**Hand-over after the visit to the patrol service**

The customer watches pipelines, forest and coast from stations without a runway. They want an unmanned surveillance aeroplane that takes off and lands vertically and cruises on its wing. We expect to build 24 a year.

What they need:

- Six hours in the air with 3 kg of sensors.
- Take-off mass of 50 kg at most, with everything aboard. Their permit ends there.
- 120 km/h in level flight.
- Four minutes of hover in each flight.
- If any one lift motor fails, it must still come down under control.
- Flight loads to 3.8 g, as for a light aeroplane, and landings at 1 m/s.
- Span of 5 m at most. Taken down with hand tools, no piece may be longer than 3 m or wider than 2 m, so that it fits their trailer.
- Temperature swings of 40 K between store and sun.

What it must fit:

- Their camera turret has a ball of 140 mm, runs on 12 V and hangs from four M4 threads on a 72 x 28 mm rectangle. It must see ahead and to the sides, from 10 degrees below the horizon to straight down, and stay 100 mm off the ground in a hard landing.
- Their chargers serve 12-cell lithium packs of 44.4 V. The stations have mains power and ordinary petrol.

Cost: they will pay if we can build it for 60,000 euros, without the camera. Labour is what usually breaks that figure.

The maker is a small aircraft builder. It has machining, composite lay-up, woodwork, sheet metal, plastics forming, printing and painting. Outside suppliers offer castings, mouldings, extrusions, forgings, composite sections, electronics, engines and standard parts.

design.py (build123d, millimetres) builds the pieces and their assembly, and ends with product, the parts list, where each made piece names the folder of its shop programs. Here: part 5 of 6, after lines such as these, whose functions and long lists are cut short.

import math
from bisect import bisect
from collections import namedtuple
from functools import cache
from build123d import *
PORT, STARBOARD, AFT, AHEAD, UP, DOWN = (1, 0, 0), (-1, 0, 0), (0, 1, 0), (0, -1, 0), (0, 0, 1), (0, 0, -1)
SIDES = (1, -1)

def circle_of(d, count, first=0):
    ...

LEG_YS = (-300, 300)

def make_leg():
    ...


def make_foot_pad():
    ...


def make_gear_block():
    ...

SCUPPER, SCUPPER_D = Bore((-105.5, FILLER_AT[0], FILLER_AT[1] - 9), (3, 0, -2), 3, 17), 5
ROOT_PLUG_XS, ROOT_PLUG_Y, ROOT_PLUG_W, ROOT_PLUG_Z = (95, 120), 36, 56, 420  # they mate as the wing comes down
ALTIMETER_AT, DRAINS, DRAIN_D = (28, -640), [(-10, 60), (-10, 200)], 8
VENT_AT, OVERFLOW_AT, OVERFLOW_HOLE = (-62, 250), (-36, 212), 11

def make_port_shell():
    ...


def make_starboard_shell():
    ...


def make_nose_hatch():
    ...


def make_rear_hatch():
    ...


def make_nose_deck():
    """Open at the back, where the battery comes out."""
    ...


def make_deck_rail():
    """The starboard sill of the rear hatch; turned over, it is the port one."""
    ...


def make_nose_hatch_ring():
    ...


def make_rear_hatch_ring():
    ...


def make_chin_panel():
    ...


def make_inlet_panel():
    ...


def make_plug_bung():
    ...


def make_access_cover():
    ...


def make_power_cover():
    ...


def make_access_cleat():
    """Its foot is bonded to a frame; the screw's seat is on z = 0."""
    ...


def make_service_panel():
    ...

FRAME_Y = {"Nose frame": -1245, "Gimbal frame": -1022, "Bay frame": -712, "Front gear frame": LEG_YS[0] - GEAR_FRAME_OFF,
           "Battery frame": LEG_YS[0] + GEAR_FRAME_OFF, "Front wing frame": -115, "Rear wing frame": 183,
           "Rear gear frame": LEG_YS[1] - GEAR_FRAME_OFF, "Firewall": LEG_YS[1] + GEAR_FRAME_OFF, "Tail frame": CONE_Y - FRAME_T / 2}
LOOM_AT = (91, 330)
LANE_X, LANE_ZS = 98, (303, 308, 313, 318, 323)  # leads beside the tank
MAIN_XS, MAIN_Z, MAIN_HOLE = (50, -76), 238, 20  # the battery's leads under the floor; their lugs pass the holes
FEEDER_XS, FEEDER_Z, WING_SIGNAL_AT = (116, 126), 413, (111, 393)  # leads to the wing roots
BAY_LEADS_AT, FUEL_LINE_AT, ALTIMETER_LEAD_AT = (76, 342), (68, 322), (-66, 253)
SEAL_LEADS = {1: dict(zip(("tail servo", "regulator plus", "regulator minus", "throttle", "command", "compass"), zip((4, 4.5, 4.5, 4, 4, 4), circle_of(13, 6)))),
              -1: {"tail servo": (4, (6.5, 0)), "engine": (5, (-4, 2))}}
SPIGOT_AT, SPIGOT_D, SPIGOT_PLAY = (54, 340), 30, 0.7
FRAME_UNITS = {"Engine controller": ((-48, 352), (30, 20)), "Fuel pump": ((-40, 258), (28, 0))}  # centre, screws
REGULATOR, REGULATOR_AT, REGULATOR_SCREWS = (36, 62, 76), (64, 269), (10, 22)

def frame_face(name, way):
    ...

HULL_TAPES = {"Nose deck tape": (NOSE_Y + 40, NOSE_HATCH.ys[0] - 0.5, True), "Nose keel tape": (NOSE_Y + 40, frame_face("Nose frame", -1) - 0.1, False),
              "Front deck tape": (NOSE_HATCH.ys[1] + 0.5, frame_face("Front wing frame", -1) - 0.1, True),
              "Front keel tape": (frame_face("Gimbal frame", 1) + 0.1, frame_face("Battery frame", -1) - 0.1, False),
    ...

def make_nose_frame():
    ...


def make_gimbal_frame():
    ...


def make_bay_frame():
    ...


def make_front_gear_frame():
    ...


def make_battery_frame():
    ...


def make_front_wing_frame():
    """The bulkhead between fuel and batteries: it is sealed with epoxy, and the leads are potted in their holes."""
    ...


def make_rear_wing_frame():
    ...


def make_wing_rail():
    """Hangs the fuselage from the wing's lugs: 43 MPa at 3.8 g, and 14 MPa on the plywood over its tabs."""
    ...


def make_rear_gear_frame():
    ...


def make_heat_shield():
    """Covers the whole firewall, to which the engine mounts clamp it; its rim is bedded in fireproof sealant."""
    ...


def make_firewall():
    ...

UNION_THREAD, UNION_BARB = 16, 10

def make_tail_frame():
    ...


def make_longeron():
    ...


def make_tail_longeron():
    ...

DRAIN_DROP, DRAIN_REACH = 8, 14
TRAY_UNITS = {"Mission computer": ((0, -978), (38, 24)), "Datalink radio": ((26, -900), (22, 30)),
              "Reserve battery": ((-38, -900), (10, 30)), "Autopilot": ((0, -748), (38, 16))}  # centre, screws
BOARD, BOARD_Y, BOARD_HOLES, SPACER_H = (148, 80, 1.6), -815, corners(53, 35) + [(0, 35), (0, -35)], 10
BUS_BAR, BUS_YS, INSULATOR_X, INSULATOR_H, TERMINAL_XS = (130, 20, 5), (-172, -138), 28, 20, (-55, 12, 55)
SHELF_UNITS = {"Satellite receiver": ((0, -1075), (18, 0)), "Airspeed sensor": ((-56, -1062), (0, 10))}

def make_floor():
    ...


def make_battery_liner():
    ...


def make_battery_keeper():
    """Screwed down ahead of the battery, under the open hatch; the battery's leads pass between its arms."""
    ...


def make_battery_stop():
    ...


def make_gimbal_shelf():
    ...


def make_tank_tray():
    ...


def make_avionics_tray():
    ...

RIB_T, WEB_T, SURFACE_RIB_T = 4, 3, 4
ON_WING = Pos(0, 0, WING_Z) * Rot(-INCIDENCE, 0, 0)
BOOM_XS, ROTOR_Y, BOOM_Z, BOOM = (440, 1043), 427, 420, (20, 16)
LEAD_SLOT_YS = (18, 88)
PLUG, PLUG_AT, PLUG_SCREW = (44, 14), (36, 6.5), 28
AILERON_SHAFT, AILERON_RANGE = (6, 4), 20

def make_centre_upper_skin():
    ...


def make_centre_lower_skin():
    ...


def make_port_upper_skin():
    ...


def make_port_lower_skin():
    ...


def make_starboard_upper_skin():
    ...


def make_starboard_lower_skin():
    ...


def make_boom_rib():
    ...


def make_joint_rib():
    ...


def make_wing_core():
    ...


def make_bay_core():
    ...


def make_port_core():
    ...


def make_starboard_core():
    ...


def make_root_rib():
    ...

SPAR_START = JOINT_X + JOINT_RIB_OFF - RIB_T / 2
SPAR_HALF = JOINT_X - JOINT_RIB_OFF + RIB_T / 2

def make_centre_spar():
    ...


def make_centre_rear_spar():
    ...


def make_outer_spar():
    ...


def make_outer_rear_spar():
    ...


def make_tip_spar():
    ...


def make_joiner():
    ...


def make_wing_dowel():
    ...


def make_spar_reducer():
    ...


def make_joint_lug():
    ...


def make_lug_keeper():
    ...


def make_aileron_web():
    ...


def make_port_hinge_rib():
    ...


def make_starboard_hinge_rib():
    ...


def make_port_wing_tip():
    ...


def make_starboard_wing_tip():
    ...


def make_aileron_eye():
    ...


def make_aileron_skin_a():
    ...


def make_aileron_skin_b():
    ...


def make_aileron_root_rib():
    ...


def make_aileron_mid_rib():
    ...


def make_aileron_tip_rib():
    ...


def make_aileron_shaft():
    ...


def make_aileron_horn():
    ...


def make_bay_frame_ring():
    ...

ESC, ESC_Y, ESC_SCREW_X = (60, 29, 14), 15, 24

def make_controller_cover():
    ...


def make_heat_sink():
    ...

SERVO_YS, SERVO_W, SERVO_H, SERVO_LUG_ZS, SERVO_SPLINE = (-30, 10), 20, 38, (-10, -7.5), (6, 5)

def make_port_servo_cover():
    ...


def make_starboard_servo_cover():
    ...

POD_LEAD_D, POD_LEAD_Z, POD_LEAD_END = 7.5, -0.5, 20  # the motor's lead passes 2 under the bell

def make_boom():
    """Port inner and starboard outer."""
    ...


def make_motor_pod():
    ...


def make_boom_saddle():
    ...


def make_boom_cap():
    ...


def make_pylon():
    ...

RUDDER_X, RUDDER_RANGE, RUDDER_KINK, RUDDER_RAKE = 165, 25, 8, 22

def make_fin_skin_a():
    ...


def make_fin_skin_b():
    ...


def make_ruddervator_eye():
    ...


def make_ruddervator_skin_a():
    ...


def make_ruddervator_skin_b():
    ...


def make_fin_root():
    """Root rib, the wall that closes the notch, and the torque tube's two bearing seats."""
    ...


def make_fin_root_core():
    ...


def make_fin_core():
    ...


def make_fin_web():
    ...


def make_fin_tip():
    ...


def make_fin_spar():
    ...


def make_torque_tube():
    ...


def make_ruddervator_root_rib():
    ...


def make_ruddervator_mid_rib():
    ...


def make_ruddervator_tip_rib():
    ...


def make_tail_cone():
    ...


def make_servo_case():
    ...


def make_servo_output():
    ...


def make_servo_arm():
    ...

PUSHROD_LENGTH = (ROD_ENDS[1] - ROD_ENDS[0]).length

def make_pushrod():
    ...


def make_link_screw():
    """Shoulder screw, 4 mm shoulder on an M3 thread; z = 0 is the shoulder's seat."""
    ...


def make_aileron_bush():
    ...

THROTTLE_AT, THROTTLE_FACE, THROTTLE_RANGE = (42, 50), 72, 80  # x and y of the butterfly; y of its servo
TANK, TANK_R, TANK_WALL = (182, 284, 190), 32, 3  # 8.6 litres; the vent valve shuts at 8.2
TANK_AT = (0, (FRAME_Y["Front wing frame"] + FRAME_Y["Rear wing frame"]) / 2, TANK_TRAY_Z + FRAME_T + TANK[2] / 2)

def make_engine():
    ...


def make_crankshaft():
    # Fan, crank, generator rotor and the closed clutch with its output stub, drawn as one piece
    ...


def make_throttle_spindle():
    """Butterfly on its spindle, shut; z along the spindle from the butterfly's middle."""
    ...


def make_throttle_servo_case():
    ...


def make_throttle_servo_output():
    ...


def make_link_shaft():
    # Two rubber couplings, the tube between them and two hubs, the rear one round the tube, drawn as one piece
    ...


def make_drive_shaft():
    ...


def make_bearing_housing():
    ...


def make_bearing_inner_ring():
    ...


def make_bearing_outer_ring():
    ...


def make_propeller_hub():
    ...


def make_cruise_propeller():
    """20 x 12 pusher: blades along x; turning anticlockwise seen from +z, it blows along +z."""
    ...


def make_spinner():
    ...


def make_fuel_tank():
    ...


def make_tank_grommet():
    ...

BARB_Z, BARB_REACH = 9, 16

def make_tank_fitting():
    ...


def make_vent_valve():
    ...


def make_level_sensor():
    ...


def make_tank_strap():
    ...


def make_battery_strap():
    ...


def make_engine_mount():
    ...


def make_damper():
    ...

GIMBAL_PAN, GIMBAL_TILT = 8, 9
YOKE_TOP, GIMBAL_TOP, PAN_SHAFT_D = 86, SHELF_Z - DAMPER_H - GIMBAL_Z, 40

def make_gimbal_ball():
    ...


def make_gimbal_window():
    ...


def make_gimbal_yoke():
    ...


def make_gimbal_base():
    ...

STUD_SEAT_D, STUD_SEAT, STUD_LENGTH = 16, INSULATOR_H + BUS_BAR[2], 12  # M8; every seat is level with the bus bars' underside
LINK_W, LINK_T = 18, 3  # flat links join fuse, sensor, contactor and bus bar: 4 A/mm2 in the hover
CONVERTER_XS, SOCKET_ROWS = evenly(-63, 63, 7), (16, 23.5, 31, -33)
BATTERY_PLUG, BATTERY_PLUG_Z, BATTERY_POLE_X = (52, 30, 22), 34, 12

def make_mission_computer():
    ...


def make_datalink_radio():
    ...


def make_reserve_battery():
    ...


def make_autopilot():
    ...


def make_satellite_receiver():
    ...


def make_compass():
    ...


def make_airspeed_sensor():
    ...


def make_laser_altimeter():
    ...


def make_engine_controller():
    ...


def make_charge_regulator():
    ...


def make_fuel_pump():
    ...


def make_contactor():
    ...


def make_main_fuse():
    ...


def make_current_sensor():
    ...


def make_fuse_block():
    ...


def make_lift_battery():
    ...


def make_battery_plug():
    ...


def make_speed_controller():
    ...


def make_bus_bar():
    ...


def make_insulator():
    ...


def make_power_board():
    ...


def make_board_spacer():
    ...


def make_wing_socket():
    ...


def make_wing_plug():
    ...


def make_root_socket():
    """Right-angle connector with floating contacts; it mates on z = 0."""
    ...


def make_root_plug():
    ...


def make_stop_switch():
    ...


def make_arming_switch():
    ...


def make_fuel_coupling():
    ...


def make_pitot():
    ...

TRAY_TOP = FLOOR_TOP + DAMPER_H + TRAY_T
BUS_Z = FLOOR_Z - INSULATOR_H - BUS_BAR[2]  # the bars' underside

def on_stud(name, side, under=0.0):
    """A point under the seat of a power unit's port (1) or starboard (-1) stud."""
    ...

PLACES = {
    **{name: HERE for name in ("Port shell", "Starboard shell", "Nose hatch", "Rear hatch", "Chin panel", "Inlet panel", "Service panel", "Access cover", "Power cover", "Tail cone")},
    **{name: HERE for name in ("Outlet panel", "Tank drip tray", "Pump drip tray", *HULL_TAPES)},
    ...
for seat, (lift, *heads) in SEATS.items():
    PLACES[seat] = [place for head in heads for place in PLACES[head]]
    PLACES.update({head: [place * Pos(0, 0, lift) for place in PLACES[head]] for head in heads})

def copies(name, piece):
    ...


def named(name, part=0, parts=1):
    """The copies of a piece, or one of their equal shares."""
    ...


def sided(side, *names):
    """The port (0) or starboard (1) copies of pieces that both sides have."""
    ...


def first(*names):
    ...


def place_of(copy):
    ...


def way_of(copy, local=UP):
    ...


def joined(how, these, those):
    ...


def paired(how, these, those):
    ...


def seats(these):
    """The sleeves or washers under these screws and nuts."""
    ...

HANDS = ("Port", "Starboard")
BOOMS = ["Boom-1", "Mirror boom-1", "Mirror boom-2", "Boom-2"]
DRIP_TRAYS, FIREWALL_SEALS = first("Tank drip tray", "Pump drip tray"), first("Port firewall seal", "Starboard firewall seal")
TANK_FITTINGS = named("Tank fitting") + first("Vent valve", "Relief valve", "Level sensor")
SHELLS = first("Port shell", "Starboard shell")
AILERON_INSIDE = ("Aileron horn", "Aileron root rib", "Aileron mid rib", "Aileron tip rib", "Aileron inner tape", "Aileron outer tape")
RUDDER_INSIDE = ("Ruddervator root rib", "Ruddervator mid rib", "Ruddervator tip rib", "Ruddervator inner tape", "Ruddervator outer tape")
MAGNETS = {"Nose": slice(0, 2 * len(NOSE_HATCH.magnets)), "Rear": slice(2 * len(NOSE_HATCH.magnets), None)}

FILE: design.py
def tail_joins(side):
    skins, frame = sided(side, "Fin skin A", "Fin skin B"), sided(side, "Fin root", "Fin root core", "Fin core", "Fin web", "Fin edge tape", "Fin tip")
    joins = joined("glue", skins, frame) + [[*skins, "glue"]] + joined("glue", sided(side, "Fin spar", "Fin pin"), frame[:1]) + [sided(side, "Fin spar sleeve", "Fin core") + ["glue"]]
    joins += joined("glue", sided(side, "Ruddervator eye"), skins + sided(side, "Fin web"))
    joins += paired("press", sided(side, "Tail bush"), [frame[0], frame[0], frame[-1]])  # sold 0.15 oversize and drawn as fitted
    skins, inside = sided(side, "Ruddervator skin A", "Ruddervator skin B"), sided(side, *RUDDER_INSIDE)
    joins += joined("glue", skins, inside) + paired("glue", sided(side, "Torque tube"), inside) + [[*skins, "glue"]]
    joins += paired("press", sided(side, "Tube pin"), sided(side, "Spline coupling"))
    return joins + [sided(side, "Tail servo output", "Spline coupling") + ["press"]]  # a 25-tooth spline


ROTOR_NAMES = [f"{hand.lower()} {boom} {end} rotor" for hand in HANDS for boom in ("inner", "outer") for end in ("front", "rear")]
LIFT_ROTORS = named("Port rotor") + named("Starboard rotor")
BODIES = {
    "airframe": first("Port shell"),
    **{name: [named("Motor rotor")[k], LIFT_ROTORS[k], *named("Rotor screw", k, 8)] for k, name in enumerate(ROTOR_NAMES)},
    "cruise propeller": [copy for name in ("Crankshaft", "Link shaft", "Coupling pin", "Drive shaft", "Bearing inner ring", "Propeller hub", "Hub pin",
                                           "Cruise propeller", "Spinner", "Propeller bolt") for copy in named(name)],
    "throttle": first("Throttle spindle", "Throttle servo output"),
    "pan": first("Gimbal yoke"),
    "tilt": first("Gimbal ball", "Gimbal window"),
}
for n, hand in enumerate(("port", "starboard")):
    BODIES[f"{hand} aileron"] = sided(n, "Aileron skin A", "Aileron skin B", *AILERON_INSIDE, "Aileron shaft") + sided(n, "Link screw")[1:]
    BODIES[f"{hand} servo arm"] = [named("Servo output")[n], named("Servo arm")[n], named("Arm screw")[n], sided(n, "Link screw")[0]]
    BODIES[f"{hand} pushrod"] = sided(n, "Pushrod")
    BODIES[f"{hand} ruddervator"] = sided(n, "Tail servo output", "Ruddervator skin A", "Ruddervator skin B", *RUDDER_INSIDE, "Torque tube", "Spline coupling", "Tube pin")


def hinge(name, copy, local=UP, limits=None, on="airframe"):
    return {"name": name, "type": "hinge", "on": on, "moves": name, "at": list(place_of(copy).position), "axis": way_of(copy, local), **({"range": limits} if limits else {})}


def drive(joint, fixed, moving, rated, peak, speed):
    # None has a holding brake; the lift rotors are parked by shorting their phases
    return {"joint": joint, "by": [fixed, moving], "rated": rated, "peak": peak, "speed": speed, "brake": False}


JOINTS = [hinge(name, named("Motor rotor")[k], DOWN if k < 4 else UP) for k, name in enumerate(ROTOR_NAMES)]
JOINTS += [hinge("cruise propeller", "Crankshaft-1"), hinge("throttle", "Throttle spindle-1", limits=[0, THROTTLE_RANGE]), hinge("pan", "Gimbal yoke-1"),
           hinge("tilt", "Gimbal ball-1", PORT, [-20 - GIMBAL_TILT, 90 - GIMBAL_TILT], "pan")]
# A rotor lifts its 61 N at 5750 rpm with 1.7 N m, and 91 N at 7000 rpm with 2.6 N m; the motor gives 0.05 N m an ampere.
DRIVES = [drive(name, named("Motor stator")[k], named("Motor rotor")[k], 2.6, 3.5, 42000) for k, name in enumerate(ROTOR_NAMES)]
DRIVES += [drive("cruise propeller", "Engine-1", "Crankshaft-1", 5.1, 5.5, 45000), drive("throttle", "Throttle servo case-1", "Throttle servo output-1", 0.3, 0.5, 400),
           drive("pan", "Gimbal base-1", "Gimbal yoke-1", 0.2, 0.3, 200), drive("tilt", "Gimbal yoke-1", "Gimbal ball-1", 0.12, 0.2, 120)]
LOOPS = []

for n, hand in enumerate(("port", "starboard")):
    JOINTS += [hinge(f"{hand} aileron", named("Aileron shaft")[n], limits=[-AILERON_RANGE, AILERON_RANGE]),
               hinge(f"{hand} servo arm", named("Servo arm")[n]),
               hinge(f"{hand} pushrod", named("Pushrod")[n], on=f"{hand} servo arm"),
               hinge(f"{hand} ruddervator", named("Torque tube")[n], limits=[-RUDDER_RANGE, RUDDER_RANGE])]
    LOOPS.append({"between": [f"{hand} pushrod", f"{hand} aileron"], "at": list((PLACES["Pushrod"][n] * Pos(PUSHROD_LENGTH, 0)).position), "axis": way_of(named("Pushrod")[n])})
    # At 25 degrees a ruddervator asks for 1.8 N m at 30 m/s, and 2.9 at the 38 of full speed.
    DRIVES += [drive(f"{hand} aileron", *sided(n, "Servo case", "Servo output"), 1.2, 2.5, 400),
               drive(f"{hand} ruddervator", *sided(n, "Tail servo case", "Tail servo output"), 2.5, 5, 240)]


# ---------------------------------------------------------------- order of assembly
def put(these, way=None, travel=60):
    return [{"put": list(these), **({"from": list(way), "travel": travel} if way else {})}]


def each(these, local=UP, travel=40):
    """Copies that come in along an axis of their own; those that share it go in together."""
    ways = {}
    for copy in these:
        ways.setdefault(tuple(round(v, 3) + 0.0 for v in way_of(copy, local)), []).append(copy)
    return [step for group in ways.values() for step in put(group, way_of(group[0], local), travel)]


def reached(these, *path):
    """Copies that come in through a hatch."""
    return [{"put": list(these), "path": list(path)}]


def unit_of(name, steps, way=None, travel=60, path=None):
    """A sub-assembly, built aside and then put in."""
    last = {"put": ["@" + name], **({"path": path} if path else {"from": list(way), "travel": travel})}
    return [{"group": name, "steps": steps}, last]


def fastened(these, travel=40):
    """Screws or nuts, after their sleeves or washers."""
    return each(seats(these), UP, travel) + each(these, UP, travel)


def screwed_on(table, screws, way=each):
    return each(first(*table), UP, 80) + way(named(screws))


def firewall_order():
    steps = put(first("Firewall")) + put(first("Heat shield"), AFT) + each(named("Engine mount") + first("Fuel union")) + fastened(named("Mount nut")) + fastened(first("Union nut"))
    return steps + screwed_on(["Charge regulator"], "Regulator screw", fastened) + each(FIREWALL_SEALS)


def skeleton_order():
    steps = put(named("Longeron")) + put(first("Front wing frame"), AFT, 500)
    steps += unit_of("battery frame", put(first("Battery frame")) + put(["Gear block-1"], AHEAD) + fastened(named("Gear screw", 1, 4)), AHEAD, 850)
    steps += put(first("Front gear frame"), AHEAD, 750) + fastened(named("Gear screw", 0, 4)) + put(first("Bay frame"), AHEAD, 350) + put(first("Gimbal frame"), AHEAD)
    steps += unit_of("floor", put(first("Floor")) + each(named("Floor insert")) + each(first("Battery liner")), AHEAD, 950) + put(first("Battery stop"), UP, 200)
    steps += put(named("Damper", 0, 2), UP, 200) + fastened(named("Damper nut")) + put(first("Laser altimeter"), DOWN, 120) + each(named("Altimeter screw"))
    steps += reached(first("Main fuse", "Current sensor"), [0, 6, 0], [0, 0, -80]) + screwed_on(["Contactor", "Fuse block"], "Floor unit screw")
    steps += each(named("Insulator")) + put(named("Bus bar"), DOWN, 90) + each(named("Insulator screw"))
    steps += put(named("Link bar") + first("Bus link"), DOWN) + each(named("Stud nut") + named("Terminal screw"))
    steps += unit_of("shelf", put(first("Gimbal shelf")) + screwed_on(SHELF_UNITS, "Shelf unit screw", fastened), AHEAD, 40) + put(first("Nose frame"), AHEAD)
    for side, out in enumerate((PORT, STARBOARD)):
        steps += unit_of(f"{HANDS[side]} rail", put(sided(side, "Wing rail")) + put(sided(side, "Root socket"), out) + each(sided(side, "Root socket screw")), AFT, 40)
    steps += put(first("Tank tray"), AFT, 40) + put(first("Rear wing frame"), AFT, 200)
    steps += unit_of("rear gear frame", put(first("Rear gear frame")) + screwed_on(FRAME_UNITS, "Frame unit screw", fastened) + put(["Gear block-2"], AFT) + fastened(named("Gear screw", 2, 4)), AFT, 140)
    steps += unit_of("firewall", firewall_order(), AFT) + fastened(named("Gear screw", 3, 4))
    steps += put(named("Tail longeron"), AFT, 100) + unit_of("tail frame", bearing_order(0, "Tail frame") + fastened(named("Frame bearing screw")), AFT)
    for side in (0, 1):
        steps += unit_of(f"{HANDS[side]} sill", put(sided(side, "Deck rail")) + put(named("Deck magnet")[MAGNETS["Rear"]][side::2], UP), UP, 100)
    cone = bearing_order(1, "Tail cone") + each(named("Tail bearing screw")) + each(named("Cone insert"))
    cone += reached(first("Compass"), [0, 0, 12], [0, -200, 0]) + each(named("Compass screw"))
    steps += unit_of("cone", cone, AFT, 40) + fastened(named("Cone screw")) + each(named("Access cleat"))
    steps += unit_of("nose deck", put(first("Nose deck")) + put(named("Deck magnet")[MAGNETS["Nose"]], UP), UP, 120)
    tapes = [first(*[name for name, tape in HULL_TAPES.items() if tape[2] == deck]) for deck in (True, False)]
    return steps + put(tapes[0], UP) + put(tapes[1], DOWN) + put(DRIP_TRAYS, DOWN, 90)


def fuselage_order():
    steps = skeleton_order() + unit_of("port side", put(SHELLS[:1]) + put(first("Chin panel", "Inlet panel", "Outlet panel"), STARBOARD, 130), PORT, 300)
    panel = put(first("Service panel")) + each(first("Stop switch", "Arming switch")) + each(named("Panel nut")[:2])
    steps += unit_of("starboard side", put(SHELLS[1:]) + unit_of("service panel", panel, PORT, 150) + put(first("Pitot"), STARBOARD), STARBOARD, 200)
    tank = put(first("Fuel tank")) + each(named("Tank grommet")) + each(TANK_FITTINGS, UP, 200)
    steps += unit_of("tank", tank, UP, 260) + [{"put": named("Tank strap"), "in_place": "tied"}]
    steps += unit_of("access cover", put(first("Access cover")) + each(first("Fuel coupling")) + each(named("Panel nut")[2:]), STARBOARD)
    steps += put(first("Power cover", "Plug bung") + named("Drain elbow"), DOWN) + each(named("Access screw"))
    return steps + each(named("Leg"), PORT, 160) + each(named("Leg bolt"), UP, 70) + put(named("Foot pad"), DOWN, 20)


def bearing_order(k, wall):
    housing = put([named("Bearing housing")[k]]) + put([named("Bearing outer ring")[k], named("Bearing inner ring")[k]], way_of(named("Bearing housing")[k], DOWN), 30)
    return put(first(wall)) + unit_of(f"bearing {k + 1}", housing, way_of(named("Bearing housing")[k]), 400 if k else 30)


def boom_station(k):
    """Two ribs with the saddles screwed between them."""
    inner, outer = named("Boom rib", k, 4)
    out = PORT if k < 2 else STARBOARD
    return put([inner]) + put(named("Boom saddle", k, 4), out) + put([outer], out) + fastened(named("Saddle screw", k, 4)) + put(named("Boom dowel", k, 4), DOWN, 30)


def bay_order(k):
    cover = named("Controller cover")[k]
    steps = put([cover]) + each(named("Speed controller", k, 4) + named("Heat sink", k, 4)) + each(named("Controller screw", k, 4))
    return unit_of(f"controllers {k + 1}", steps, way_of(cover, DOWN)) + each(named("Cover screw", k + k // 2, 6))


WING_UP = way_of("Centre upper skin-1")


def centre_wing_order():
    steps = put(first("Centre spar"))
    for side, out in enumerate((PORT, STARBOARD)):
        rib = sided(side, "Joint rib")[0]
        root = put(sided(side, "Root rib")) + put(sided(side, "Root plug"), out) + each(sided(side, "Root plug screw"))
        steps += unit_of(f"{HANDS[side]} root rib", root, out, 700) + ([] if side else put(first("Centre rear spar"), STARBOARD, 800))
        steps += unit_of(f"boom station {2 * side + 1}", boom_station(2 * side), out, 330)
        end = put([rib]) + put(sided(side, "Wing socket", "Lug keeper"), [-v for v in out]) + each(sided(side, "Connector screw")[:2])
        steps += unit_of(f"{HANDS[side]} centre end", end, out)
    steps += put([core for k, core in enumerate(named("Wing core")) if k % 3 < 2] + named("Bay core")[::2], WING_UP) + each(first("Centre edge tape"), AHEAD)
    steps += unit_of("centre underside", put(first("Centre lower skin")) + each(named("Bay frame ring")[::3]), DOWN, 90) + put(first("Centre upper skin"), WING_UP)
    return steps + bay_order(0) + bay_order(2) + put(named("Pylon")[::2], DOWN)


def surface_order(side, shaft, inside, skin):
    steps = put(sided(side, shaft))
    for name, end in inside:
        steps += put(sided(side, name), way_of(sided(side, shaft)[0], end), 1100)
    return steps + each(sided(side, f"{skin} skin A")) + each(sided(side, f"{skin} skin B"), DOWN)


def outer_wing_order(side):
    hand, out = HANDS[side], (PORT, STARBOARD)[side]
    inward, along = [-v for v in out], way_of(sided(side, "Aileron shaft")[0])
    bushes, servo, arm = sided(side, "Aileron bush"), named("Servo case")[side], named("Servo arm")[side]
    steps = put(sided(side, "Outer spar")) + unit_of(f"boom station {2 * side + 2}", boom_station(2 * side + 1), out, 320) + put(sided(side, "Outer rear spar"), inward, 400)
    root = put(sided(side, "Joint rib")[1:]) + put(sided(side, "Wing plug", "Joint lug"), out) + each(sided(side, "Connector screw")[2:])
    steps += unit_of(f"{hand} root", root, inward) + put(sided(side, "Joiner", "Wing dowel"), inward, 240)
    steps += put(first(f"{hand} hinge rib"), out, 200) + each(bushes[:1], DOWN)
    steps += put(sided(side, "Spar reducer"), out, 90) + put(sided(side, "Tip spar"), out, 90) + put(sided(side, "Tip spar sleeve"), out, 620)
    steps += put([named("Wing core")[3 * side + 2], sided(side, "Bay core")[1], f"{hand} core-1"], WING_UP) + put(sided(side, "Aileron web"), WING_UP)
    steps += each(first(f"{hand} edge tape"), AHEAD)
    inside = [(f"Aileron {name}", end) for end, names in ((UP, ("mid rib", "eye", "outer tape", "tip rib")), (DOWN, ("inner tape", "root rib", "horn"))) for name in names]
    steps += unit_of(f"{hand} aileron", surface_order(side, "Aileron shaft", inside, "Aileron"), path=[[20 * v for v in along], [0, 120, 0]])
    steps += unit_of(f"{hand} tip", put(first(f"{hand} wing tip")) + each(bushes[1:], DOWN), along)
    steps += unit_of(f"{hand} underside", put(first(f"{hand} lower skin")) + each(sided(side, "Bay frame ring")[1:]), DOWN) + put(first(f"{hand} upper skin"), WING_UP)
    cover = first(f"{hand} servo cover")
    servo_unit = unit_of(f"{hand} aileron servo", put([servo, named("Servo output")[side]]) + each([arm]) + each(sided(side, "Arm screw")), way_of(cover[0]))
    steps += unit_of(f"{hand} servo bay", put(cover) + servo_unit + each(named("Servo screw", side, 4)), way_of(cover[0], DOWN)) + each(named("Cover screw", 3 * side + 2, 6))
    steps += put(sided(side, "Pushrod"), DOWN) + each(sided(side, "Link screw"), UP, 20)
    return steps + bay_order(2 * side + 1) + put(sided(side, "Pylon")[1:], DOWN)


def fin_order(side):
    along, bushes = way_of(sided(side, "Fin spar")[0]), sided(side, "Tail bush")
    steps = put(sided(side, "Fin root")) + each(bushes[:2], DOWN) + put(sided(side, "Fin spar"), [-v for v in along], 700)
    steps += each(sided(side, "Fin pin"), DOWN) + put(sided(side, "Fin spar sleeve"), along, 470) + each(sided(side, "Fin root core", "Fin core"))
    steps += put(sided(side, "Fin web"), AFT) + each(sided(side, "Fin edge tape"), AHEAD)
    inside = [(f"Ruddervator {name}", end) for end, names in ((UP, ("mid rib", "eye", "outer tape", "tip rib")), (DOWN, ("inner tape", "root rib"))) for name in names]
    steps += unit_of(f"{HANDS[side]} ruddervator", surface_order(side, "Torque tube", inside, "Ruddervator"), path=[[190 * v for v in along], [0, 120, 0]])
    steps += unit_of(f"{HANDS[side]} fin tip", put(sided(side, "Fin tip")) + each(bushes[2:], DOWN), along)
    steps += each(sided(side, "Fin skin A")) + each(sided(side, "Fin skin B"), DOWN)
    return steps + each(sided(side, "Spline coupling"), DOWN) + each(sided(side, "Tube pin"), UP, 20)


def tail_order():
    steps = []
    for side in (0, 1):
        servo = named("Tail servo case")[side]
        steps += put([servo, named("Tail servo output")[side]], way_of(servo), 90) + each(named("Servo screw", 2 + side, 4), UP, 70)
        steps += unit_of(f"{HANDS[side]} fin", fin_order(side), way_of(servo), 110) + each(sided(side, "Fin screw"), UP, 160)
    return steps


def boom_order(k):
    steps = put([BOOMS[k]])
    for m in (2 * k, 2 * k + 1):
        motor = [named("Motor stator")[m], named("Motor rotor")[m], *named("Motor bearing", m, 8)]
        steps += each([named("Motor pod")[m]], AHEAD) + each(named("Pod pin", m, 8), UP, 20) + put(motor, way_of(motor[0])) + each(named("Motor screw", m, 8))
        steps += each([LIFT_ROTORS[m]]) + each(named("Rotor screw", m, 8))
    return steps


def whole_order():
    steps = fuselage_order() + tail_order() + unit_of("centre wing", centre_wing_order(), UP, 150) + each(named("Wing bolt"), UP, 80)
    engine = put(first("Engine", "Crankshaft", "Throttle spindle")) + put(first("Throttle servo case", "Throttle servo output"), AFT, 12) + each(named("Throttle screw"), UP, 12)
    steps += unit_of("engine", engine, UP, 260)
    for side, s in enumerate(SIDES):
        steps += reached(sided(side, "Engine screw"), [0, 14, 0], [9 * s, 0, 0], [0, 0, 160])
    steps += reached(first("Link shaft"), [0, 20.5, 0], [20, 0, 0], [0, -23, 0], [0, 0, 120]) + each(first("Coupling pin"), UP, 120) + put(first("Drive shaft"), AFT, 500)
    steps += each(first("Propeller hub"), UP, 160) + each(first("Hub pin")) + each(first("Cruise propeller"), UP, 120) + each(first("Spinner")) + each(named("Propeller bolt"), UP, 50)
    for side, out in enumerate((PORT, STARBOARD)):
        steps += unit_of(f"{HANDS[side]} outer wing", outer_wing_order(side), out, 260) + each(sided(side, "Lug screw"))
    for k in range(4):
        steps += unit_of(f"boom {k + 1}", boom_order(k), path=[[0, 0, -14], [0, 39, 0], [0, 0, -100]])
    steps += put(named("Boom cap"), DOWN) + each(named("Cap screw"))
    gimbal = put(first("Gimbal base", "Gimbal yoke", "Gimbal ball", "Gimbal window")) + put(named("Damper", 1, 2), UP)
    steps += unit_of("gimbal", gimbal, DOWN, 200) + fastened(named("Gimbal screw"), 30)
    tray = put(first("Avionics tray")) + screwed_on(TRAY_UNITS, "Tray unit screw") + put(named("Board spacer"), UP) + each(named("Board screw", 0, 2))
    tray += put(first("Power board"), UP, 200) + each(named("Board screw", 1, 2))
    steps += unit_of("avionics", tray, UP, 220) + each(named("Tray screw"), UP, 200)
    steps += reached(first("Lift battery"), [0, -295, 0], [0, 0, 220]) + [{"put": named("Battery strap"), "in_place": "tied"}]
    steps += reached(first("Battery keeper"), [0, -40, 0], [0, 0, 220]) + fastened(named("Keeper screw"), 220) + reached(first("Battery plug"), [0, -60, 0], [0, 0, 200])
    for pins, (end, magnets) in enumerate(MAGNETS.items()):
        hatch = put(first(f"{end} hatch ring")) + put(named("Hatch magnet")[magnets] + named("Hatch pin", pins, 2), DOWN) + put(first(f"{end} hatch"), UP, 150)
        steps += unit_of(f"{end} hatch", hatch, UP, 150)
    return steps


# ---------------------------------------------------------------- cables and hoses
RED_WIRE, BLACK_WIRE, GREY_WIRE, HOSE = "#b3261e plastic", "black rubber", "grey plastic", "#d8c04a plastic"
POLES = (RED_WIRE, BLACK_WIRE)
MAIN, HEAVY, LIGHT = 9.5, 8, 4.5  # silicone leads of 25, 16 and 4 mm2
SIGNAL, MOTOR_LEAD = 4, 7  # several cores in a sheath; three phases in a sleeve, of 2.5 mm2 with the Hall sensor or of 4 mm2 to the generator
BOARD_TOP = TRAY_TOP + SPACER_H + BOARD[2]


def cable(d, finish, *points):
    """Straight runs, with a bend of a little over three diameters at each corner."""
    points = [Vector(p) for p in points]
    ways = [(b - a).normalized() for a, b in zip(points, points[1:])]
    stops = [(points[0], ways[0])]
    for corner, before, after in zip(points[1:], ways, ways[1:]):
        reach = 3.1 * d * math.tan(math.radians(before.get_angle(after)) / 2)
        stops += [(corner - before * reach, before), (corner + after * reach, after)] if reach > 0.5 else [(corner, (before + after).normalized())]
    stops.append((points[-1], ways[-1]))
    return {"d": d, "finish": finish, "through": [["airframe", [round(v, 2) for v in at], [round(v, 4) for v in way]] for at, way in stops]}


def on(name, x, y, z, k=0):
    """A point of a piece, as it stands."""
    return (PLACES[name][k] * Pos(x, y, z)).position


def riser(point, z):
    """From a socket or stud straight up."""
    return [point, (point.X, point.Y, z)]


def arch(d, finish, a, b, z, *between):
    return cable(d, finish, *riser(a, z), *between, *riser(b, z)[::-1])


def board_socket(x, row):
    return Vector(x, BOARD_Y - SOCKET_ROWS[row], BOARD_TOP)


def rail_socket(rail, row=0):
    return board_socket(CONVERTER_XS[rail], row)


def autopilot_socket(side, k):
    return on("Autopilot", side * (33 + 3 * (k % 2 * 2 - 1)), 12 * (k // 2 - 1), 15)


def bus_stud(pole, k):
    return Vector(TERMINAL_XS[k], BUS_YS[pole], BUS_Z - MAIN / 2)


def along_battery(side, k):
    """Strand k of the loom, through the frames beside the battery."""
    x, z = ([(0, 0)] + circle_of(10, 7))[k]
    return [(side * (LOOM_AT[0] + x), y, LOOM_AT[1] + z) for y in (FRAME_Y["Bay frame"] - 12, FRAME_Y["Battery frame"] + 8)]


def beside_tank(side, k, last="Rear wing frame"):
    return [(side * LANE_X, y, LANE_ZS[k]) for y in (frame_face("Front wing frame", -1) - 12, frame_face(last, 1) + 10)]


def under_floor(side, y, z):
    """From the loom down past the floor's edge."""
    return [(side * 88, y, 326), (side * 84, y, z)]


def through_firewall(side, lead, last):
    """One lead through its seal, as far as y = last."""
    x, z = SEAL_LEADS[side][lead][1]
    return [(side * (BAY_LEADS_AT[0] + x), y, BAY_LEADS_AT[1] + z) for y in (310, last)]


def regulator_socket(x, y, stand_off):
    """Into the regulator's rear face."""
    return [on("Charge regulator", x, y, REGULATOR[2] + z) for z in (stand_off, 0)]


def power_cables():
    found, fuse = [], on_stud("Main fuse", -1, LINK_T + LIGHT / 2)
    ends = ([(MAIN_XS[0], on_stud("Main fuse", 1).Y - STUD_SEAT_D / 2, MAIN_Z)], [(MAIN_XS[1], -258, MAIN_Z), (MAIN_XS[1], -205, 216), (MAIN_XS[1], -155, 216), bus_stud(1, 1)])
    for finish, s, x, end in zip(POLES, SIDES, MAIN_XS, ends):
        start = on("Battery plug", s * BATTERY_POLE_X, -BATTERY_PLUG[1], 0)
        found.append(cable(MAIN, finish, start, start - (0, 32, 0), (start.X, start.Y - 32, MAIN_Z), (start.X, -400, MAIN_Z), (x, -348, MAIN_Z), *end))
    found.append(cable(LIGHT, RED_WIRE, fuse + (4, 6, 0), fuse + (16, 20, 0), on("Fuse block", -16, 10, 20)))
    for pole, (tap, finish) in enumerate(zip(([on("Fuse block", 22, 5, 14)], [(70, -155, 226), bus_stud(1, 2)]), POLES)):
        found.append(cable(SIGNAL, finish, *riser(board_socket(-41 - 5 * pole, 3), 340 + 4 * pole), (80, -770, 340), *along_battery(1, 5 + pole),
                           *under_floor(1, -212 + 24 * pole, 246 - 20 * pole), *tap))
    for pole, (tap, finish) in enumerate(zip(([on("Fuse block", 22, -6, 20), (86, -201, 240)], [bus_stud(1, 2), (85, -155, 230)]), POLES)):
        inlet = regulator_socket(-12, -8 - 10 * pole, 26 + 8 * pole)
        found.append(cable(LIGHT, finish, *tap, (85, tap[1][1], 312), *beside_tank(1, 3 + pole, "Rear gear frame"),
                           *through_firewall(1, ("regulator plus", "regulator minus")[pole], 412 + 8 * pole), (88, inlet[0].Y, 328), (86, inlet[0].Y, 290), *inlet))
    return found


def avionics_cables():
    computer = [on("Mission computer", x, 23, 31) for x in (-28, -22, 0, 22, 28)]
    radio, gimbal = [on("Datalink radio", x, 30, 23) for x in (-3, 3)], [on("Gimbal base", x, 0, GIMBAL_TOP + 10) for x in (-4, 4)]
    found = [arch(4, BLACK_WIRE, on("Reserve battery", 0, 30, 43), board_socket(43.5, 3), 350), arch(4, BLACK_WIRE, rail_socket(1, 1), computer[0], 345),
             arch(SIGNAL, BLACK_WIRE, rail_socket(1, 2), radio[0], 325), arch(SIGNAL, GREY_WIRE, computer[4], radio[1], 338),
             arch(SIGNAL, BLACK_WIRE, rail_socket(2), autopilot_socket(-1, 1), 322), arch(4, GREY_WIRE, rail_socket(2, 2), autopilot_socket(1, 0), 327),
             arch(SIGNAL, GREY_WIRE, autopilot_socket(-1, 0), computer[2], 356, (-8, -900, 356)),
             arch(4, BLACK_WIRE, rail_socket(1), gimbal[0], 364, (-36, -1060, 364), (-36, -1095, 364)),
             arch(4, GREY_WIRE, computer[3], gimbal[1], 364, (38, -1060, 364), (38, -1095, 364))]
    for k, (name, at) in enumerate((("Satellite receiver", (0, 30, 6)), ("Airspeed sensor", (0, 16, 7)))):
        end = on(name, *at)
        found.append(cable(SIGNAL, GREY_WIRE, *riser(autopilot_socket(-1, 2 + k), 368), (-14 - 34 * k, -1000, 368), (end.X - 2 * (1 - k), -1030, 361), end))
    x, z = ALTIMETER_LEAD_AT
    found.append(cable(SIGNAL, GREY_WIRE, *riser(autopilot_socket(-1, 5), 318), (-82, -742, 318), (-80, -742, z + 2), (x, -724, z), (x, ALTIMETER_AT[1], z), on("Laser altimeter", -18, 0, 7)))
    root = on("Pitot", 12, 0, 0)
    for k, x in enumerate((-4, 4)):
        nipple = on("Airspeed sensor", x, -23, 7)
        found.append(cable(2.5, HOSE, root, root + (10, 0, 0), (root.X + 10, -1086, 357), (root.X + 14, -1108 - 4 * k, 357), (nipple.X, -1108 - 4 * k, nipple.Z), nipple))
    return found


def control_cables():
    """The stop and key circuits, the current sensor, and the leads to the engine controller."""
    stop, key = [on("Stop switch", 0, 0, -22) + (0, 0, z) for z in (3, 0, -3)], [on("Arming switch", 0, 0, -26) + (0, 0, z) for z in (-3, 0, 3)]
    coil = [on("Contactor", -44, y, 2.5) for y in (6, -6)]
    found = [cable(SIGNAL, BLACK_WIRE, *riser(rail_socket(0), 346), (-58, stop[0].Y, 346), stop[0]),
             cable(SIGNAL, BLACK_WIRE, *riser(rail_socket(0, 1), 352), (-46, key[2].Y, 346), key[2]),
             cable(SIGNAL, RED_WIRE, stop[1], stop[1] + (28, 0, 0), (-50, -880, 342), (80, -780, 346), *along_battery(1, 7), *under_floor(1, -221, 250), on("Fuse block", 22, 8, 8)),
             cable(SIGNAL, RED_WIRE, stop[2], stop[2] + (18, 0, 0), key[0] + (14, 0, 0), key[0]),
             cable(SIGNAL, RED_WIRE, key[1], key[1] + (20, 0, 0), (-54, -880, 339), (-80, -790, 334), *along_battery(-1, 5), *under_floor(-1, coil[0].Y, 254), coil[0]),
             cable(SIGNAL, BLACK_WIRE, coil[1], (-82, coil[1].Y, 254), (-78, -155, 230), bus_stud(1, 0)),
             cable(SIGNAL, GREY_WIRE, *riser(autopilot_socket(1, 5), 326), (-74, -745, 326), *along_battery(-1, 4), *under_floor(-1, -246, 250), on("Current sensor", -15, -10, 10))]
    for start, side, finish, k in ((rail_socket(0, 2), -1, BLACK_WIRE, 0), (autopilot_socket(1, 3), 1, GREY_WIRE, 1)):
        end = controller_socket(k)
        found.append(cable(SIGNAL, finish, *riser(start, 336), (side * 76, -752, 336), *along_battery(side, 0), *beside_tank(side, 0), (end.X + side * 8, 206, 322),
                           (end.X, 210, end.Z), end))
    return found


def controller_socket(k):
    return on("Engine controller", (-26, -10, -18, 11, 18, 25)[k], 0, 23)


def engine_cables():
    def down_and_aft(k, z):
        start = controller_socket(k)
        return [start, (start.X, 216, start.Z), (start.X, 216, z), (-32, 284, z)]

    pump, level, throttle = controller_socket(3), controller_socket(5), on("Throttle servo case", 0, -6, -24)
    probe, command, generator = on("Level sensor", 0, 0, 14), on("Engine controller", 38, 0, 11), regulator_socket(4, 19, 40)
    return [cable(SIGNAL, GREY_WIRE, *riser(probe, 417), (probe.X - 4, 204, 402), (level.X, 212, 382), (level.X, 222, level.Z), level),
            cable(SIGNAL, BLACK_WIRE, pump, (pump.X, 222, pump.Z), (pump.X, 222, 300), on("Fuel pump", -4, 14, 24)),
            cable(SIGNAL, GREY_WIRE, command, (20, command.Y - 4, command.Z), (20, command.Y - 4, 304), (20, 286, 304), *through_firewall(1, "command", 404), (62, 428, 322),
                  *regulator_socket(-2, 7, 20)),
            cable(5, BLACK_WIRE, *down_and_aft(4, 300), *through_firewall(-1, "engine", 380), (-72, 449, 350), on("Engine", -30, 101, 0)),
            cable(SIGNAL, GREY_WIRE, *down_and_aft(2, 292), (30, 300, 320), *through_firewall(1, "throttle", 420), (72, 462, 354), (throttle.X, 462, throttle.Z), throttle),
            cable(MOTOR_LEAD, BLACK_WIRE, *generator[::-1], (generator[0].X, generator[0].Y, 343), on("Engine", 26, 101, -15))]


def tail_cables():
    def aft(side, strand, lane, lead):
        x, z = SEAL_LEADS[side][lead][1]
        spigot = [(side * (SPIGOT_AT[0] + x / 2 - 2), y, SPIGOT_AT[1] + z) for y in (680, 722)]
        return [*along_battery(side, strand), *beside_tank(side, lane, "Rear gear frame"), *through_firewall(side, lead, 560), *spigot]

    found = [cable(SIGNAL, GREY_WIRE, *riser(autopilot_socket(1, 2), 330), (72, -746, 330), *aft(1, 4, 1, "compass"), (24, 790, 290), (0, 815, 276), on("Compass", 0, -13, 6))]
    for k, side in enumerate(SIDES):
        servo = [on("Tail servo case", 0, -20, -SERVO_H - z, k) for z in (14, 0)]
        found.append(cable(SIGNAL, GREY_WIRE, *riser(rail_socket(4 + 2 * k), 334), (side * 78, -772, 334), *aft(side, 1, 2, "tail servo"), (side * 20, 925, 374), *servo))
    return found


def wing_cables(side):
    """Bus bars and loom to the root socket; from the root plug along the centre section to its socket, and on in the outer panel."""
    def wing(x, y, z):
        return (ON_WING * Pos(side * x, y, z)).position

    def controller(boom, k, x, y):
        return on("Speed controller", side * x * ESC[0] / 2, y, 7, 4 * (side < 0) + 2 * boom + 1 - k)

    socket, plug, lanes, found = SPAR_HALF - RIB_T - 12, SPAR_START + RIB_T + 12, (22, 32, 42, 50), []
    splices = [wing(228, lane, 11) for lane in lanes]  # crimped, where the inner boom's leads branch off
    root_y = ROOT_PLUG_Y - ROOT_PLUG_W / 2
    for pole, (finish, x) in enumerate(zip(POLES, FEEDER_XS)):
        start, y = bus_stud(pole, 1 + side), min(BUS_YS[pole], -150)
        found.append(cable(HEAVY, finish, start, (side * 86, start.Y, start.Z), (side * 86, start.Y, 356), (side * x, y, FEEDER_Z), (side * x, -90, FEEDER_Z),
                           (side * (x - 10), -20, FEEDER_Z), (side * (x - 10), root_y, FEEDER_Z)))
    for k, (start, turn) in enumerate([(autopilot_socket(side, 4), (side * 70, -742, 338)), (rail_socket(3 + 2 * (side < 0)), (side * 74, -775, 342))]):
        x, z = side * (WING_SIGNAL_AT[0] + 2.2 - 4.4 * k), WING_SIGNAL_AT[1]
        found.append(cable(SIGNAL, GREY_WIRE, *riser(start, turn[2]), turn, *along_battery(side, 2 + k), (side * (102 - 4.4 * k), -190, 345), (x, -136, z), (x, -100, z),
                           (x, -50, z - 3), (x, root_y, z - 3)))
    for lane, splice, d, finish in zip(lanes, splices, (HEAVY, HEAVY, SIGNAL, SIGNAL), (*POLES, GREY_WIRE, GREY_WIRE)):
        found.append(cable(d, finish, wing(ROOT_PLUG_XS[1], lane, 7), wing(170, lane, 11), splice))
        found.append(cable(d, finish, splice, wing(560, lane, 11), wing(socket, lane, PLUG_AT[1])))
    for boom, x in enumerate(BOOM_XS):
        for k, end in enumerate((-1, 1)):
            for lane, y, d, finish in zip(lanes, (-8, 0, 8), (LIGHT, LIGHT, 2), (*POLES, GREY_WIRE)):
                inlet = controller(boom, k, -1, y)
                start = [wing(plug, lane + 4 * k - 2, PLUG_AT[1]), wing(845, lane + 12 * k - 4, 6)] if boom else [wing(228, lane, 11), wing(244, lane, 11)]
                found.append(cable(d, finish, *start, inlet - (side * 24, 0, -2), inlet))
            slot, outlet = sum(LEAD_SLOT_YS) / 2, [on("Motor pod", 0, y, POD_LEAD_Z, 4 * (side < 0) + 2 * boom + k) for y in (48, POD_LEAD_END + 7)]
            found.append(cable(MOTOR_LEAD, BLACK_WIRE, controller(boom, k, 1, 8 - 4 * k), (side * (x + 1), slot + end * 3, 448.5), (side * x, slot + end * 34, BOOM_Z),
                               (side * x, end * (ROTOR_Y - 90), BOOM_Z), *outlet))
    servo = on("Servo case", 0, -20, -SERVO_H, side < 0)
    return found + [cable(SIGNAL, GREY_WIRE, wing(plug, lanes[3], PLUG_AT[1]), wing(815, 58, 11), wing(1110, 62, 11), wing(1160, 72, 6), wing(1236, 72, 4),
                          servo + (side * 18, 0, 0), servo)]


def fuel_hoses():
    def down_the_leg(ahead):
        """Tied down the starboard rear leg, to end 230 outboard of the cooling inlet."""
        return [(-176, LEG_YS[1] - 22.5 - ahead, 166 - ahead), (-295, LEG_YS[1] - 14 - ahead, 47)]

    fill, feed, vent, relief = (on(name, 0, BARB_REACH, BARB_Z, k) for name, k in (("Tank fitting", 0), ("Tank fitting", 1), ("Vent valve", 0), ("Relief valve", 0)))
    coupling, inlet, outlet = on("Fuel coupling", 0, 0, -24), on("Fuel pump", -43, 0, 24), on("Fuel pump", 43, 0, 24)
    pick_up, bottom = on("Tank fitting", 0, 0, -20, 1), Vector(TANK_AT) - (0, 0, TANK[2] / 2 - TANK_WALL - 3)
    union = [on("Fuel union", 0, 0, z) for z in (-UNION_THREAD - UNION_BARB, 4 + UNION_BARB)]
    drains = [on("Drain elbow", 0, DRAIN_REACH, -DRAIN_DROP, k) for k in (0, 1)]
    tee, scupper = drains[1] + (0, 10, 0), [Vector(SCUPPER.at) + Vector(SCUPPER.along).normalized() * (SCUPPER.depth + run) for run in (0, 10)]
    return [cable(5, HOSE, *riser(pick_up, bottom.Z), bottom),  # its weighted filter lies on the tank's floor
            cable(6, HOSE, coupling, coupling + (22, 0, 0), (fill.X + 4, 206, fill.Z), fill),
            cable(5, HOSE, feed, (feed.X, 200, feed.Z), (feed.X, 200, inlet.Z - 4), (inlet.X - 16, 208, inlet.Z - 4), inlet - (16, 0, 0), inlet),
            # FKM in a fire sleeve, 3 bar
            cable(5, BLACK_WIRE, outlet, (44, outlet.Y, outlet.Z), (44, 248, 300), (44, 278, 302), union[0] - (0, 12, 0), union[0]),
            cable(5, BLACK_WIRE, union[1], (union[1].X, 392, union[1].Z), (34, 398, 322), on("Engine", 34, THROTTLE_AT[1], -13)),
            cable(4, HOSE, vent, (vent.X, 198, vent.Z), (vent.X, 198, 230), (*VENT_AT, 215), (*VENT_AT, 166), *down_the_leg(0)),
            cable(9, HOSE, relief, (relief.X, OVERFLOW_AT[1], relief.Z), (relief.X, OVERFLOW_AT[1], 300), (*OVERFLOW_AT, 250), (*OVERFLOW_AT, 140), *down_the_leg(13)),
            cable(SCUPPER_D, HOSE, *scupper, (-84, 220, 222)),
            cable(6, HOSE, drains[0], drains[0] + (0, 20, 0), (4, 170, 163), (4, 208, 165), tee),  # a tee joins the two drains
            cable(6, HOSE, drains[1], tee + (0, 22, 0), (-60, 266, 166), *down_the_leg(5.5))]


# Lift bus, 44.4 V, 220 A in the hover and 400 A for seconds: battery, plug, 300 A fuse, then by flat links current sensor, contactor and bus bars, a 16 mm2 pair to each root socket.
#   Each of the eight speed controllers (80 A, with its own fuse) takes a 4 mm2 pair and a signal lead from the autopilot, and feeds one lift motor (70 A peak)
#   and its Hall sensor through the boom; it parks the blades by shorting the phases.
# The fuse block lies ahead of the contactor and has three branches:
#   2 A: stop switch, arming key, the contactor's 48 V coil. No converter and no engine part is on it, and with the key out the lift bus is dead;
#   30 A, on 4 mm2: the charge regulator, which charges with 10 A or, on the engine controller's command, starts the engine: 20 A from the battery are 80 A
#     in the generator and 5 N m, against 2 with the decompressor open. The clutch is then open, and the propeller stands. The starter drive's enable is
#     the engine controller's 12 V, which comes with the command lead;
#   10 A: the power board, 5 A at most. The reserve battery takes over through a 20 A fuse: 7 A, and 16 A with every servo stalled.
# Each of the power board's seven rails gives 5 A:
#   12 V payload: gimbal (pan and tilt motors, encoders and their drivers inside; video and commands from the mission computer), mission computer, radio;
#   12 V engine: through the second poles of stop switch and arming key to the engine controller (ignition, injector, throttle servo, crank and temperature
#     sensors, fuel pump, level probe), which takes throttle and start commands from the autopilot. With the key out the engine can neither crank nor run;
#   5 V: autopilot, which feeds and reads satellite receiver, compass, airspeed sensor, altimeter and current sensor;
#   7.4 V, one for each servo, on a 10 A socket: an aileron's takes 3.4 A at stall and a ruddervator's 4 A, and one that fails leaves the other three.
# No lead fits a socket that would harm it or bypass the stop circuit: payload JST XH with 2 pins, engine controller 3, autopilot supply 4 and outputs 5;
#   stop switch JST XA with 2 pins and arming key 3; servos JST VH.
# Both batteries unplug under the nose hatch, which switches everything off, and are charged outside the aircraft.
CABLES = power_cables() + avionics_cables() + control_cables() + engine_cables() + tail_cables() + wing_cables(1) + wing_cables(-1) + fuel_hoses()


if __name__ == "__main__":
    assembly = Compound(children=[
        *copies("Port shell", make_port_shell()),  # Port shell
        *copies("Starboard shell", make_starboard_shell()),  # Starboard shell
        *copies("Nose hatch", make_nose_hatch()),  # Nose hatch
        *copies("Rear hatch", make_rear_hatch()),  # Rear hatch
        *copies("Centre upper skin", make_centre_upper_skin()),  # Centre upper skin
        *copies("Centre lower skin", make_centre_lower_skin()),  # Centre lower skin
        *copies("Port upper skin", make_port_upper_skin()),  # Port upper skin
        *copies("Port lower skin", make_port_lower_skin()),  # Port lower skin
        *copies("Starboard upper skin", make_starboard_upper_skin()),  # Starboard upper skin
        *copies("Starboard lower skin", make_starboard_lower_skin()),  # Starboard lower skin
        *copies("Aileron skin A", make_aileron_skin_a()),  # Aileron skin A
        *copies("Aileron skin B", make_aileron_skin_b()),  # Aileron skin B
        *copies("Fin skin A", make_fin_skin_a()),  # Fin skin A

        *copies("Fin skin B", make_fin_skin_b()),  # Fin skin B
        *copies("Ruddervator skin A", make_ruddervator_skin_a()),  # Ruddervator skin A
        *copies("Ruddervator skin B", make_ruddervator_skin_b()),  # Ruddervator skin B
        *copies("Chin panel", make_chin_panel()),  # Chin panel
        *copies("Inlet panel", make_inlet_panel()),  # Inlet panel
        *copies("Service panel", make_service_panel()),  # Service panel
        *copies("Access cover", make_access_cover()),  # Access cover
        *copies("Power cover", make_power_cover()),  # Power cover
        *copies("Access cleat", make_access_cleat()),  # Access cleat
        *copies("Tail cone", make_tail_cone()),  # Tail cone
        *copies("Port wing tip", make_port_wing_tip()),  # Port wing tip
        *copies("Starboard wing tip", make_starboard_wing_tip()),  # Starboard wing tip
        *copies("Pylon", make_pylon()),  # Pylon
        *copies("Fin root", make_fin_root()),  # Fin root
        *copies("Fin tip", make_fin_tip()),  # Fin tip
        *copies("Port servo cover", make_port_servo_cover()),  # Port servo cover
        *copies("Starboard servo cover", make_starboard_servo_cover()),  # Starboard servo cover
        *copies("Ruddervator root rib", make_ruddervator_root_rib()),  # Ruddervator root rib
        *copies("Port hinge rib", make_port_hinge_rib()),  # Port hinge rib
        *copies("Starboard hinge rib", make_starboard_hinge_rib()),  # Starboard hinge rib
        *copies("Bay frame ring", make_bay_frame_ring()),  # Bay frame ring
        *copies("Aileron root rib", make_aileron_root_rib()),  # Aileron root rib
        *copies("Aileron mid rib", make_aileron_mid_rib()),  # Aileron mid rib
        *copies("Aileron tip rib", make_aileron_tip_rib()),  # Aileron tip rib
        *copies("Aileron eye", make_aileron_eye()),  # Aileron eye
        *copies("Ruddervator mid rib", make_ruddervator_mid_rib()),  # Ruddervator mid rib
        *copies("Ruddervator tip rib", make_ruddervator_tip_rib()),  # Ruddervator tip rib
        *copies("Ruddervator eye", make_ruddervator_eye()),  # Ruddervator eye
        *copies("Nose frame", make_nose_frame()),  # Nose frame
        *copies("Gimbal frame", make_gimbal_frame()),  # Gimbal frame
        *copies("Bay frame", make_bay_frame()),  # Bay frame
        *copies("Front gear frame", make_front_gear_frame()),  # Front gear frame
        *copies("Battery frame", make_battery_frame()),  # Battery frame
        *copies("Front wing frame", make_front_wing_frame()),  # Front wing frame
        *copies("Rear wing frame", make_rear_wing_frame()),  # Rear wing frame
        *copies("Rear gear frame", make_rear_gear_frame()),  # Rear gear frame
        *copies("Firewall", make_firewall()),  # Firewall
        *copies("Tail frame", make_tail_frame()),  # Tail frame
        *copies("Floor", make_floor()),  # Floor
        *copies("Battery liner", make_battery_liner()),  # Battery liner
        *copies("Battery stop", make_battery_stop()),  # Battery stop
        *copies("Battery keeper", make_battery_keeper()),  # Battery keeper
        *copies("Heat shield", make_heat_shield()),  # Heat shield
        *copies("Gimbal shelf", make_gimbal_shelf()),  # Gimbal shelf
        *copies("Tank tray", make_tank_tray()),  # Tank tray
        *copies("Nose deck", make_nose_deck()),  # Nose deck
        *copies("Deck rail", make_deck_rail()),  # Deck rail
        *copies("Nose hatch ring", make_nose_hatch_ring()),  # Nose hatch ring
        *copies("Rear hatch ring", make_rear_hatch_ring()),  # Rear hatch ring
        *copies("Boom rib", make_boom_rib()),  # Boom rib
        *copies("Joint rib", make_joint_rib()),  # Joint rib
        *copies("Aileron web", make_aileron_web()),  # Aileron web
        *copies("Fin web", make_fin_web()),  # Fin web
        *copies("Wing core", make_wing_core()),  # Wing core
        *copies("Bay core", make_bay_core()),  # Bay core
        *copies("Port core", make_port_core()),  # Port core
        *copies("Starboard core", make_starboard_core()),  # Starboard core
        *copies("Fin root core", make_fin_root_core()),  # Fin root core
        *copies("Fin core", make_fin_core()),  # Fin core
        *copies("Gear block", make_gear_block()),  # Gear block
        *copies("Leg", make_leg()),  # Leg
        *copies("Foot pad", make_foot_pad()),  # Foot pad
        *copies("Fuel tank", make_fuel_tank()),  # Fuel tank
        *copies("Bus bar", make_bus_bar()),  # Bus bar
        *copies("Avionics tray", make_avionics_tray()),  # Avionics tray
        *copies("Power board", make_power_board()),  # Power board
        *copies("Drive shaft", make_drive_shaft()),  # Drive shaft
        *copies("Bearing housing", make_bearing_housing()),  # Bearing housing
        *copies("Propeller hub", make_propeller_hub()),  # Propeller hub
        *copies("Spinner", make_spinner()),  # Spinner
        *copies("Spar reducer", make_spar_reducer()),  # Spar reducer
        *copies("Root rib", make_root_rib()),  # Root rib
        *copies("Wing rail", make_wing_rail()),  # Wing rail
        *copies("Joint lug", make_joint_lug()),  # Joint lug
        *copies("Lug keeper", make_lug_keeper()),  # Lug keeper
        *copies("Controller cover", make_controller_cover()),  # Controller cover
        *copies("Aileron horn", make_aileron_horn()),  # Aileron horn
        *copies("Boom saddle", make_boom_saddle()),  # Boom saddle
        *copies("Boom cap", make_boom_cap()),  # Boom cap
        *copies("Motor pod", make_motor_pod()),  # Motor pod
        *copies("Torque tube", make_torque_tube()),  # Torque tube
        *copies("Longeron", make_longeron()),  # Longeron
        *copies("Tail longeron", make_tail_longeron()),  # Tail longeron
        *copies("Centre spar", make_centre_spar()),  # Centre spar
        *copies("Centre rear spar", make_centre_rear_spar()),  # Centre rear spar
        *copies("Outer spar", make_outer_spar()),  # Outer spar
        *copies("Outer rear spar", make_outer_rear_spar()),  # Outer rear spar
        *copies("Joiner", make_joiner()),  # Joiner
        *copies("Wing dowel", make_wing_dowel()),  # Wing dowel
        *copies("Tip spar", make_tip_spar()),  # Tip spar
        *copies("Aileron shaft", make_aileron_shaft()),  # Aileron shaft
        *copies("Boom", make_boom()),  # Boom
        *copies("Fin spar", make_fin_spar()),  # Fin spar
        *copies("Tank strap", make_tank_strap()),  # Tank strap
        *copies("Battery strap", make_battery_strap()),  # Battery strap
        *copies("Tank fitting", make_tank_fitting()),  # Tank fitting
        *copies("Vent valve", make_vent_valve()),  # Vent valve
        *copies("Tank grommet", make_tank_grommet()),  # Tank grommet
        *copies("Level sensor", make_level_sensor()),  # Level sensor
        *copies("Engine controller", make_engine_controller()),  # Engine controller
        *copies("Charge regulator", make_charge_regulator()),  # Charge regulator
        *copies("Fuel pump", make_fuel_pump()),  # Fuel pump
        *copies("Contactor", make_contactor()),  # Contactor
        *copies("Main fuse", make_main_fuse()),  # Main fuse
        *copies("Current sensor", make_current_sensor()),  # Current sensor
        *copies("Fuse block", make_fuse_block()),  # Fuse block
        *copies("Satellite receiver", make_satellite_receiver()),  # Satellite receiver
        *copies("Compass", make_compass()),  # Compass
        *copies("Airspeed sensor", make_airspeed_sensor()),  # Airspeed sensor
        *copies("Mission computer", make_mission_computer()),  # Mission computer
        *copies("Datalink radio", make_datalink_radio()),  # Datalink radio
        *copies("Reserve battery", make_reserve_battery()),  # Reserve battery
        *copies("Autopilot", make_autopilot()),  # Autopilot
        *copies("Laser altimeter", make_laser_altimeter()),  # Laser altimeter
        *copies("Insulator", make_insulator()),  # Insulator
        *copies("Damper", make_damper()),  # Damper
        *copies("Board spacer", make_board_spacer()),  # Board spacer
        *copies("Lift battery", make_lift_battery()),  # Lift battery
        *copies("Battery plug", make_battery_plug()),  # Battery plug
        *copies("Plug bung", make_plug_bung()),  # Plug bung
        *copies("Stop switch", make_stop_switch()),  # Stop switch
        *copies("Arming switch", make_arming_switch()),  # Arming switch
        *copies("Fuel coupling", make_fuel_coupling()),  # Fuel coupling
        *copies("Pitot", make_pitot()),  # Pitot
        *copies("Gimbal base", make_gimbal_base()),  # Gimbal base
        *copies("Gimbal yoke", make_gimbal_yoke()),  # Gimbal yoke
        *copies("Gimbal ball", make_gimbal_ball()),  # Gimbal ball
        *copies("Gimbal window", make_gimbal_window()),  # Gimbal window
        *copies("Engine mount", make_engine_mount()),  # Engine mount
        *copies("Engine", make_engine()),  # Engine
        *copies("Crankshaft", make_crankshaft()),  # Crankshaft
        *copies("Throttle spindle", make_throttle_spindle()),  # Throttle spindle
        *copies("Throttle servo case", make_throttle_servo_case()),  # Throttle servo case
        *copies("Throttle servo output", make_throttle_servo_output()),  # Throttle servo output
        *copies("Link shaft", make_link_shaft()),  # Link shaft
        *copies("Bearing outer ring", make_bearing_outer_ring()),  # Bearing outer ring
        *copies("Bearing inner ring", make_bearing_inner_ring()),  # Bearing inner ring
        *copies("Cruise propeller", make_cruise_propeller()),  # Cruise propeller
        *copies("Wing socket", make_wing_socket()),  # Wing socket
        *copies("Wing plug", make_wing_plug()),  # Wing plug
        *copies("Root socket", make_root_socket()),  # Root socket
        *copies("Root plug", make_root_plug()),  # Root plug
        *copies("Speed controller", make_speed_controller()),  # Speed controller
        *copies("Heat sink", make_heat_sink()),  # Heat sink
        *copies("Servo case", make_servo_case()),  # Servo case
        *copies("Servo output", make_servo_output()),  # Servo output
        *copies("Tail servo case", make_servo_case()),  # Tail servo case
        *copies("Tail servo output", make_servo_output()),  # Tail servo output
        *copies("Servo arm", make_servo_arm()),  # Servo arm
        *copies("Pushrod", make_pushrod()),  # Pushrod
        *copies("Link screw", make_link_screw()),  # Link screw
        *copies("Aileron bush", make_aileron_bush()),  # Aileron bush
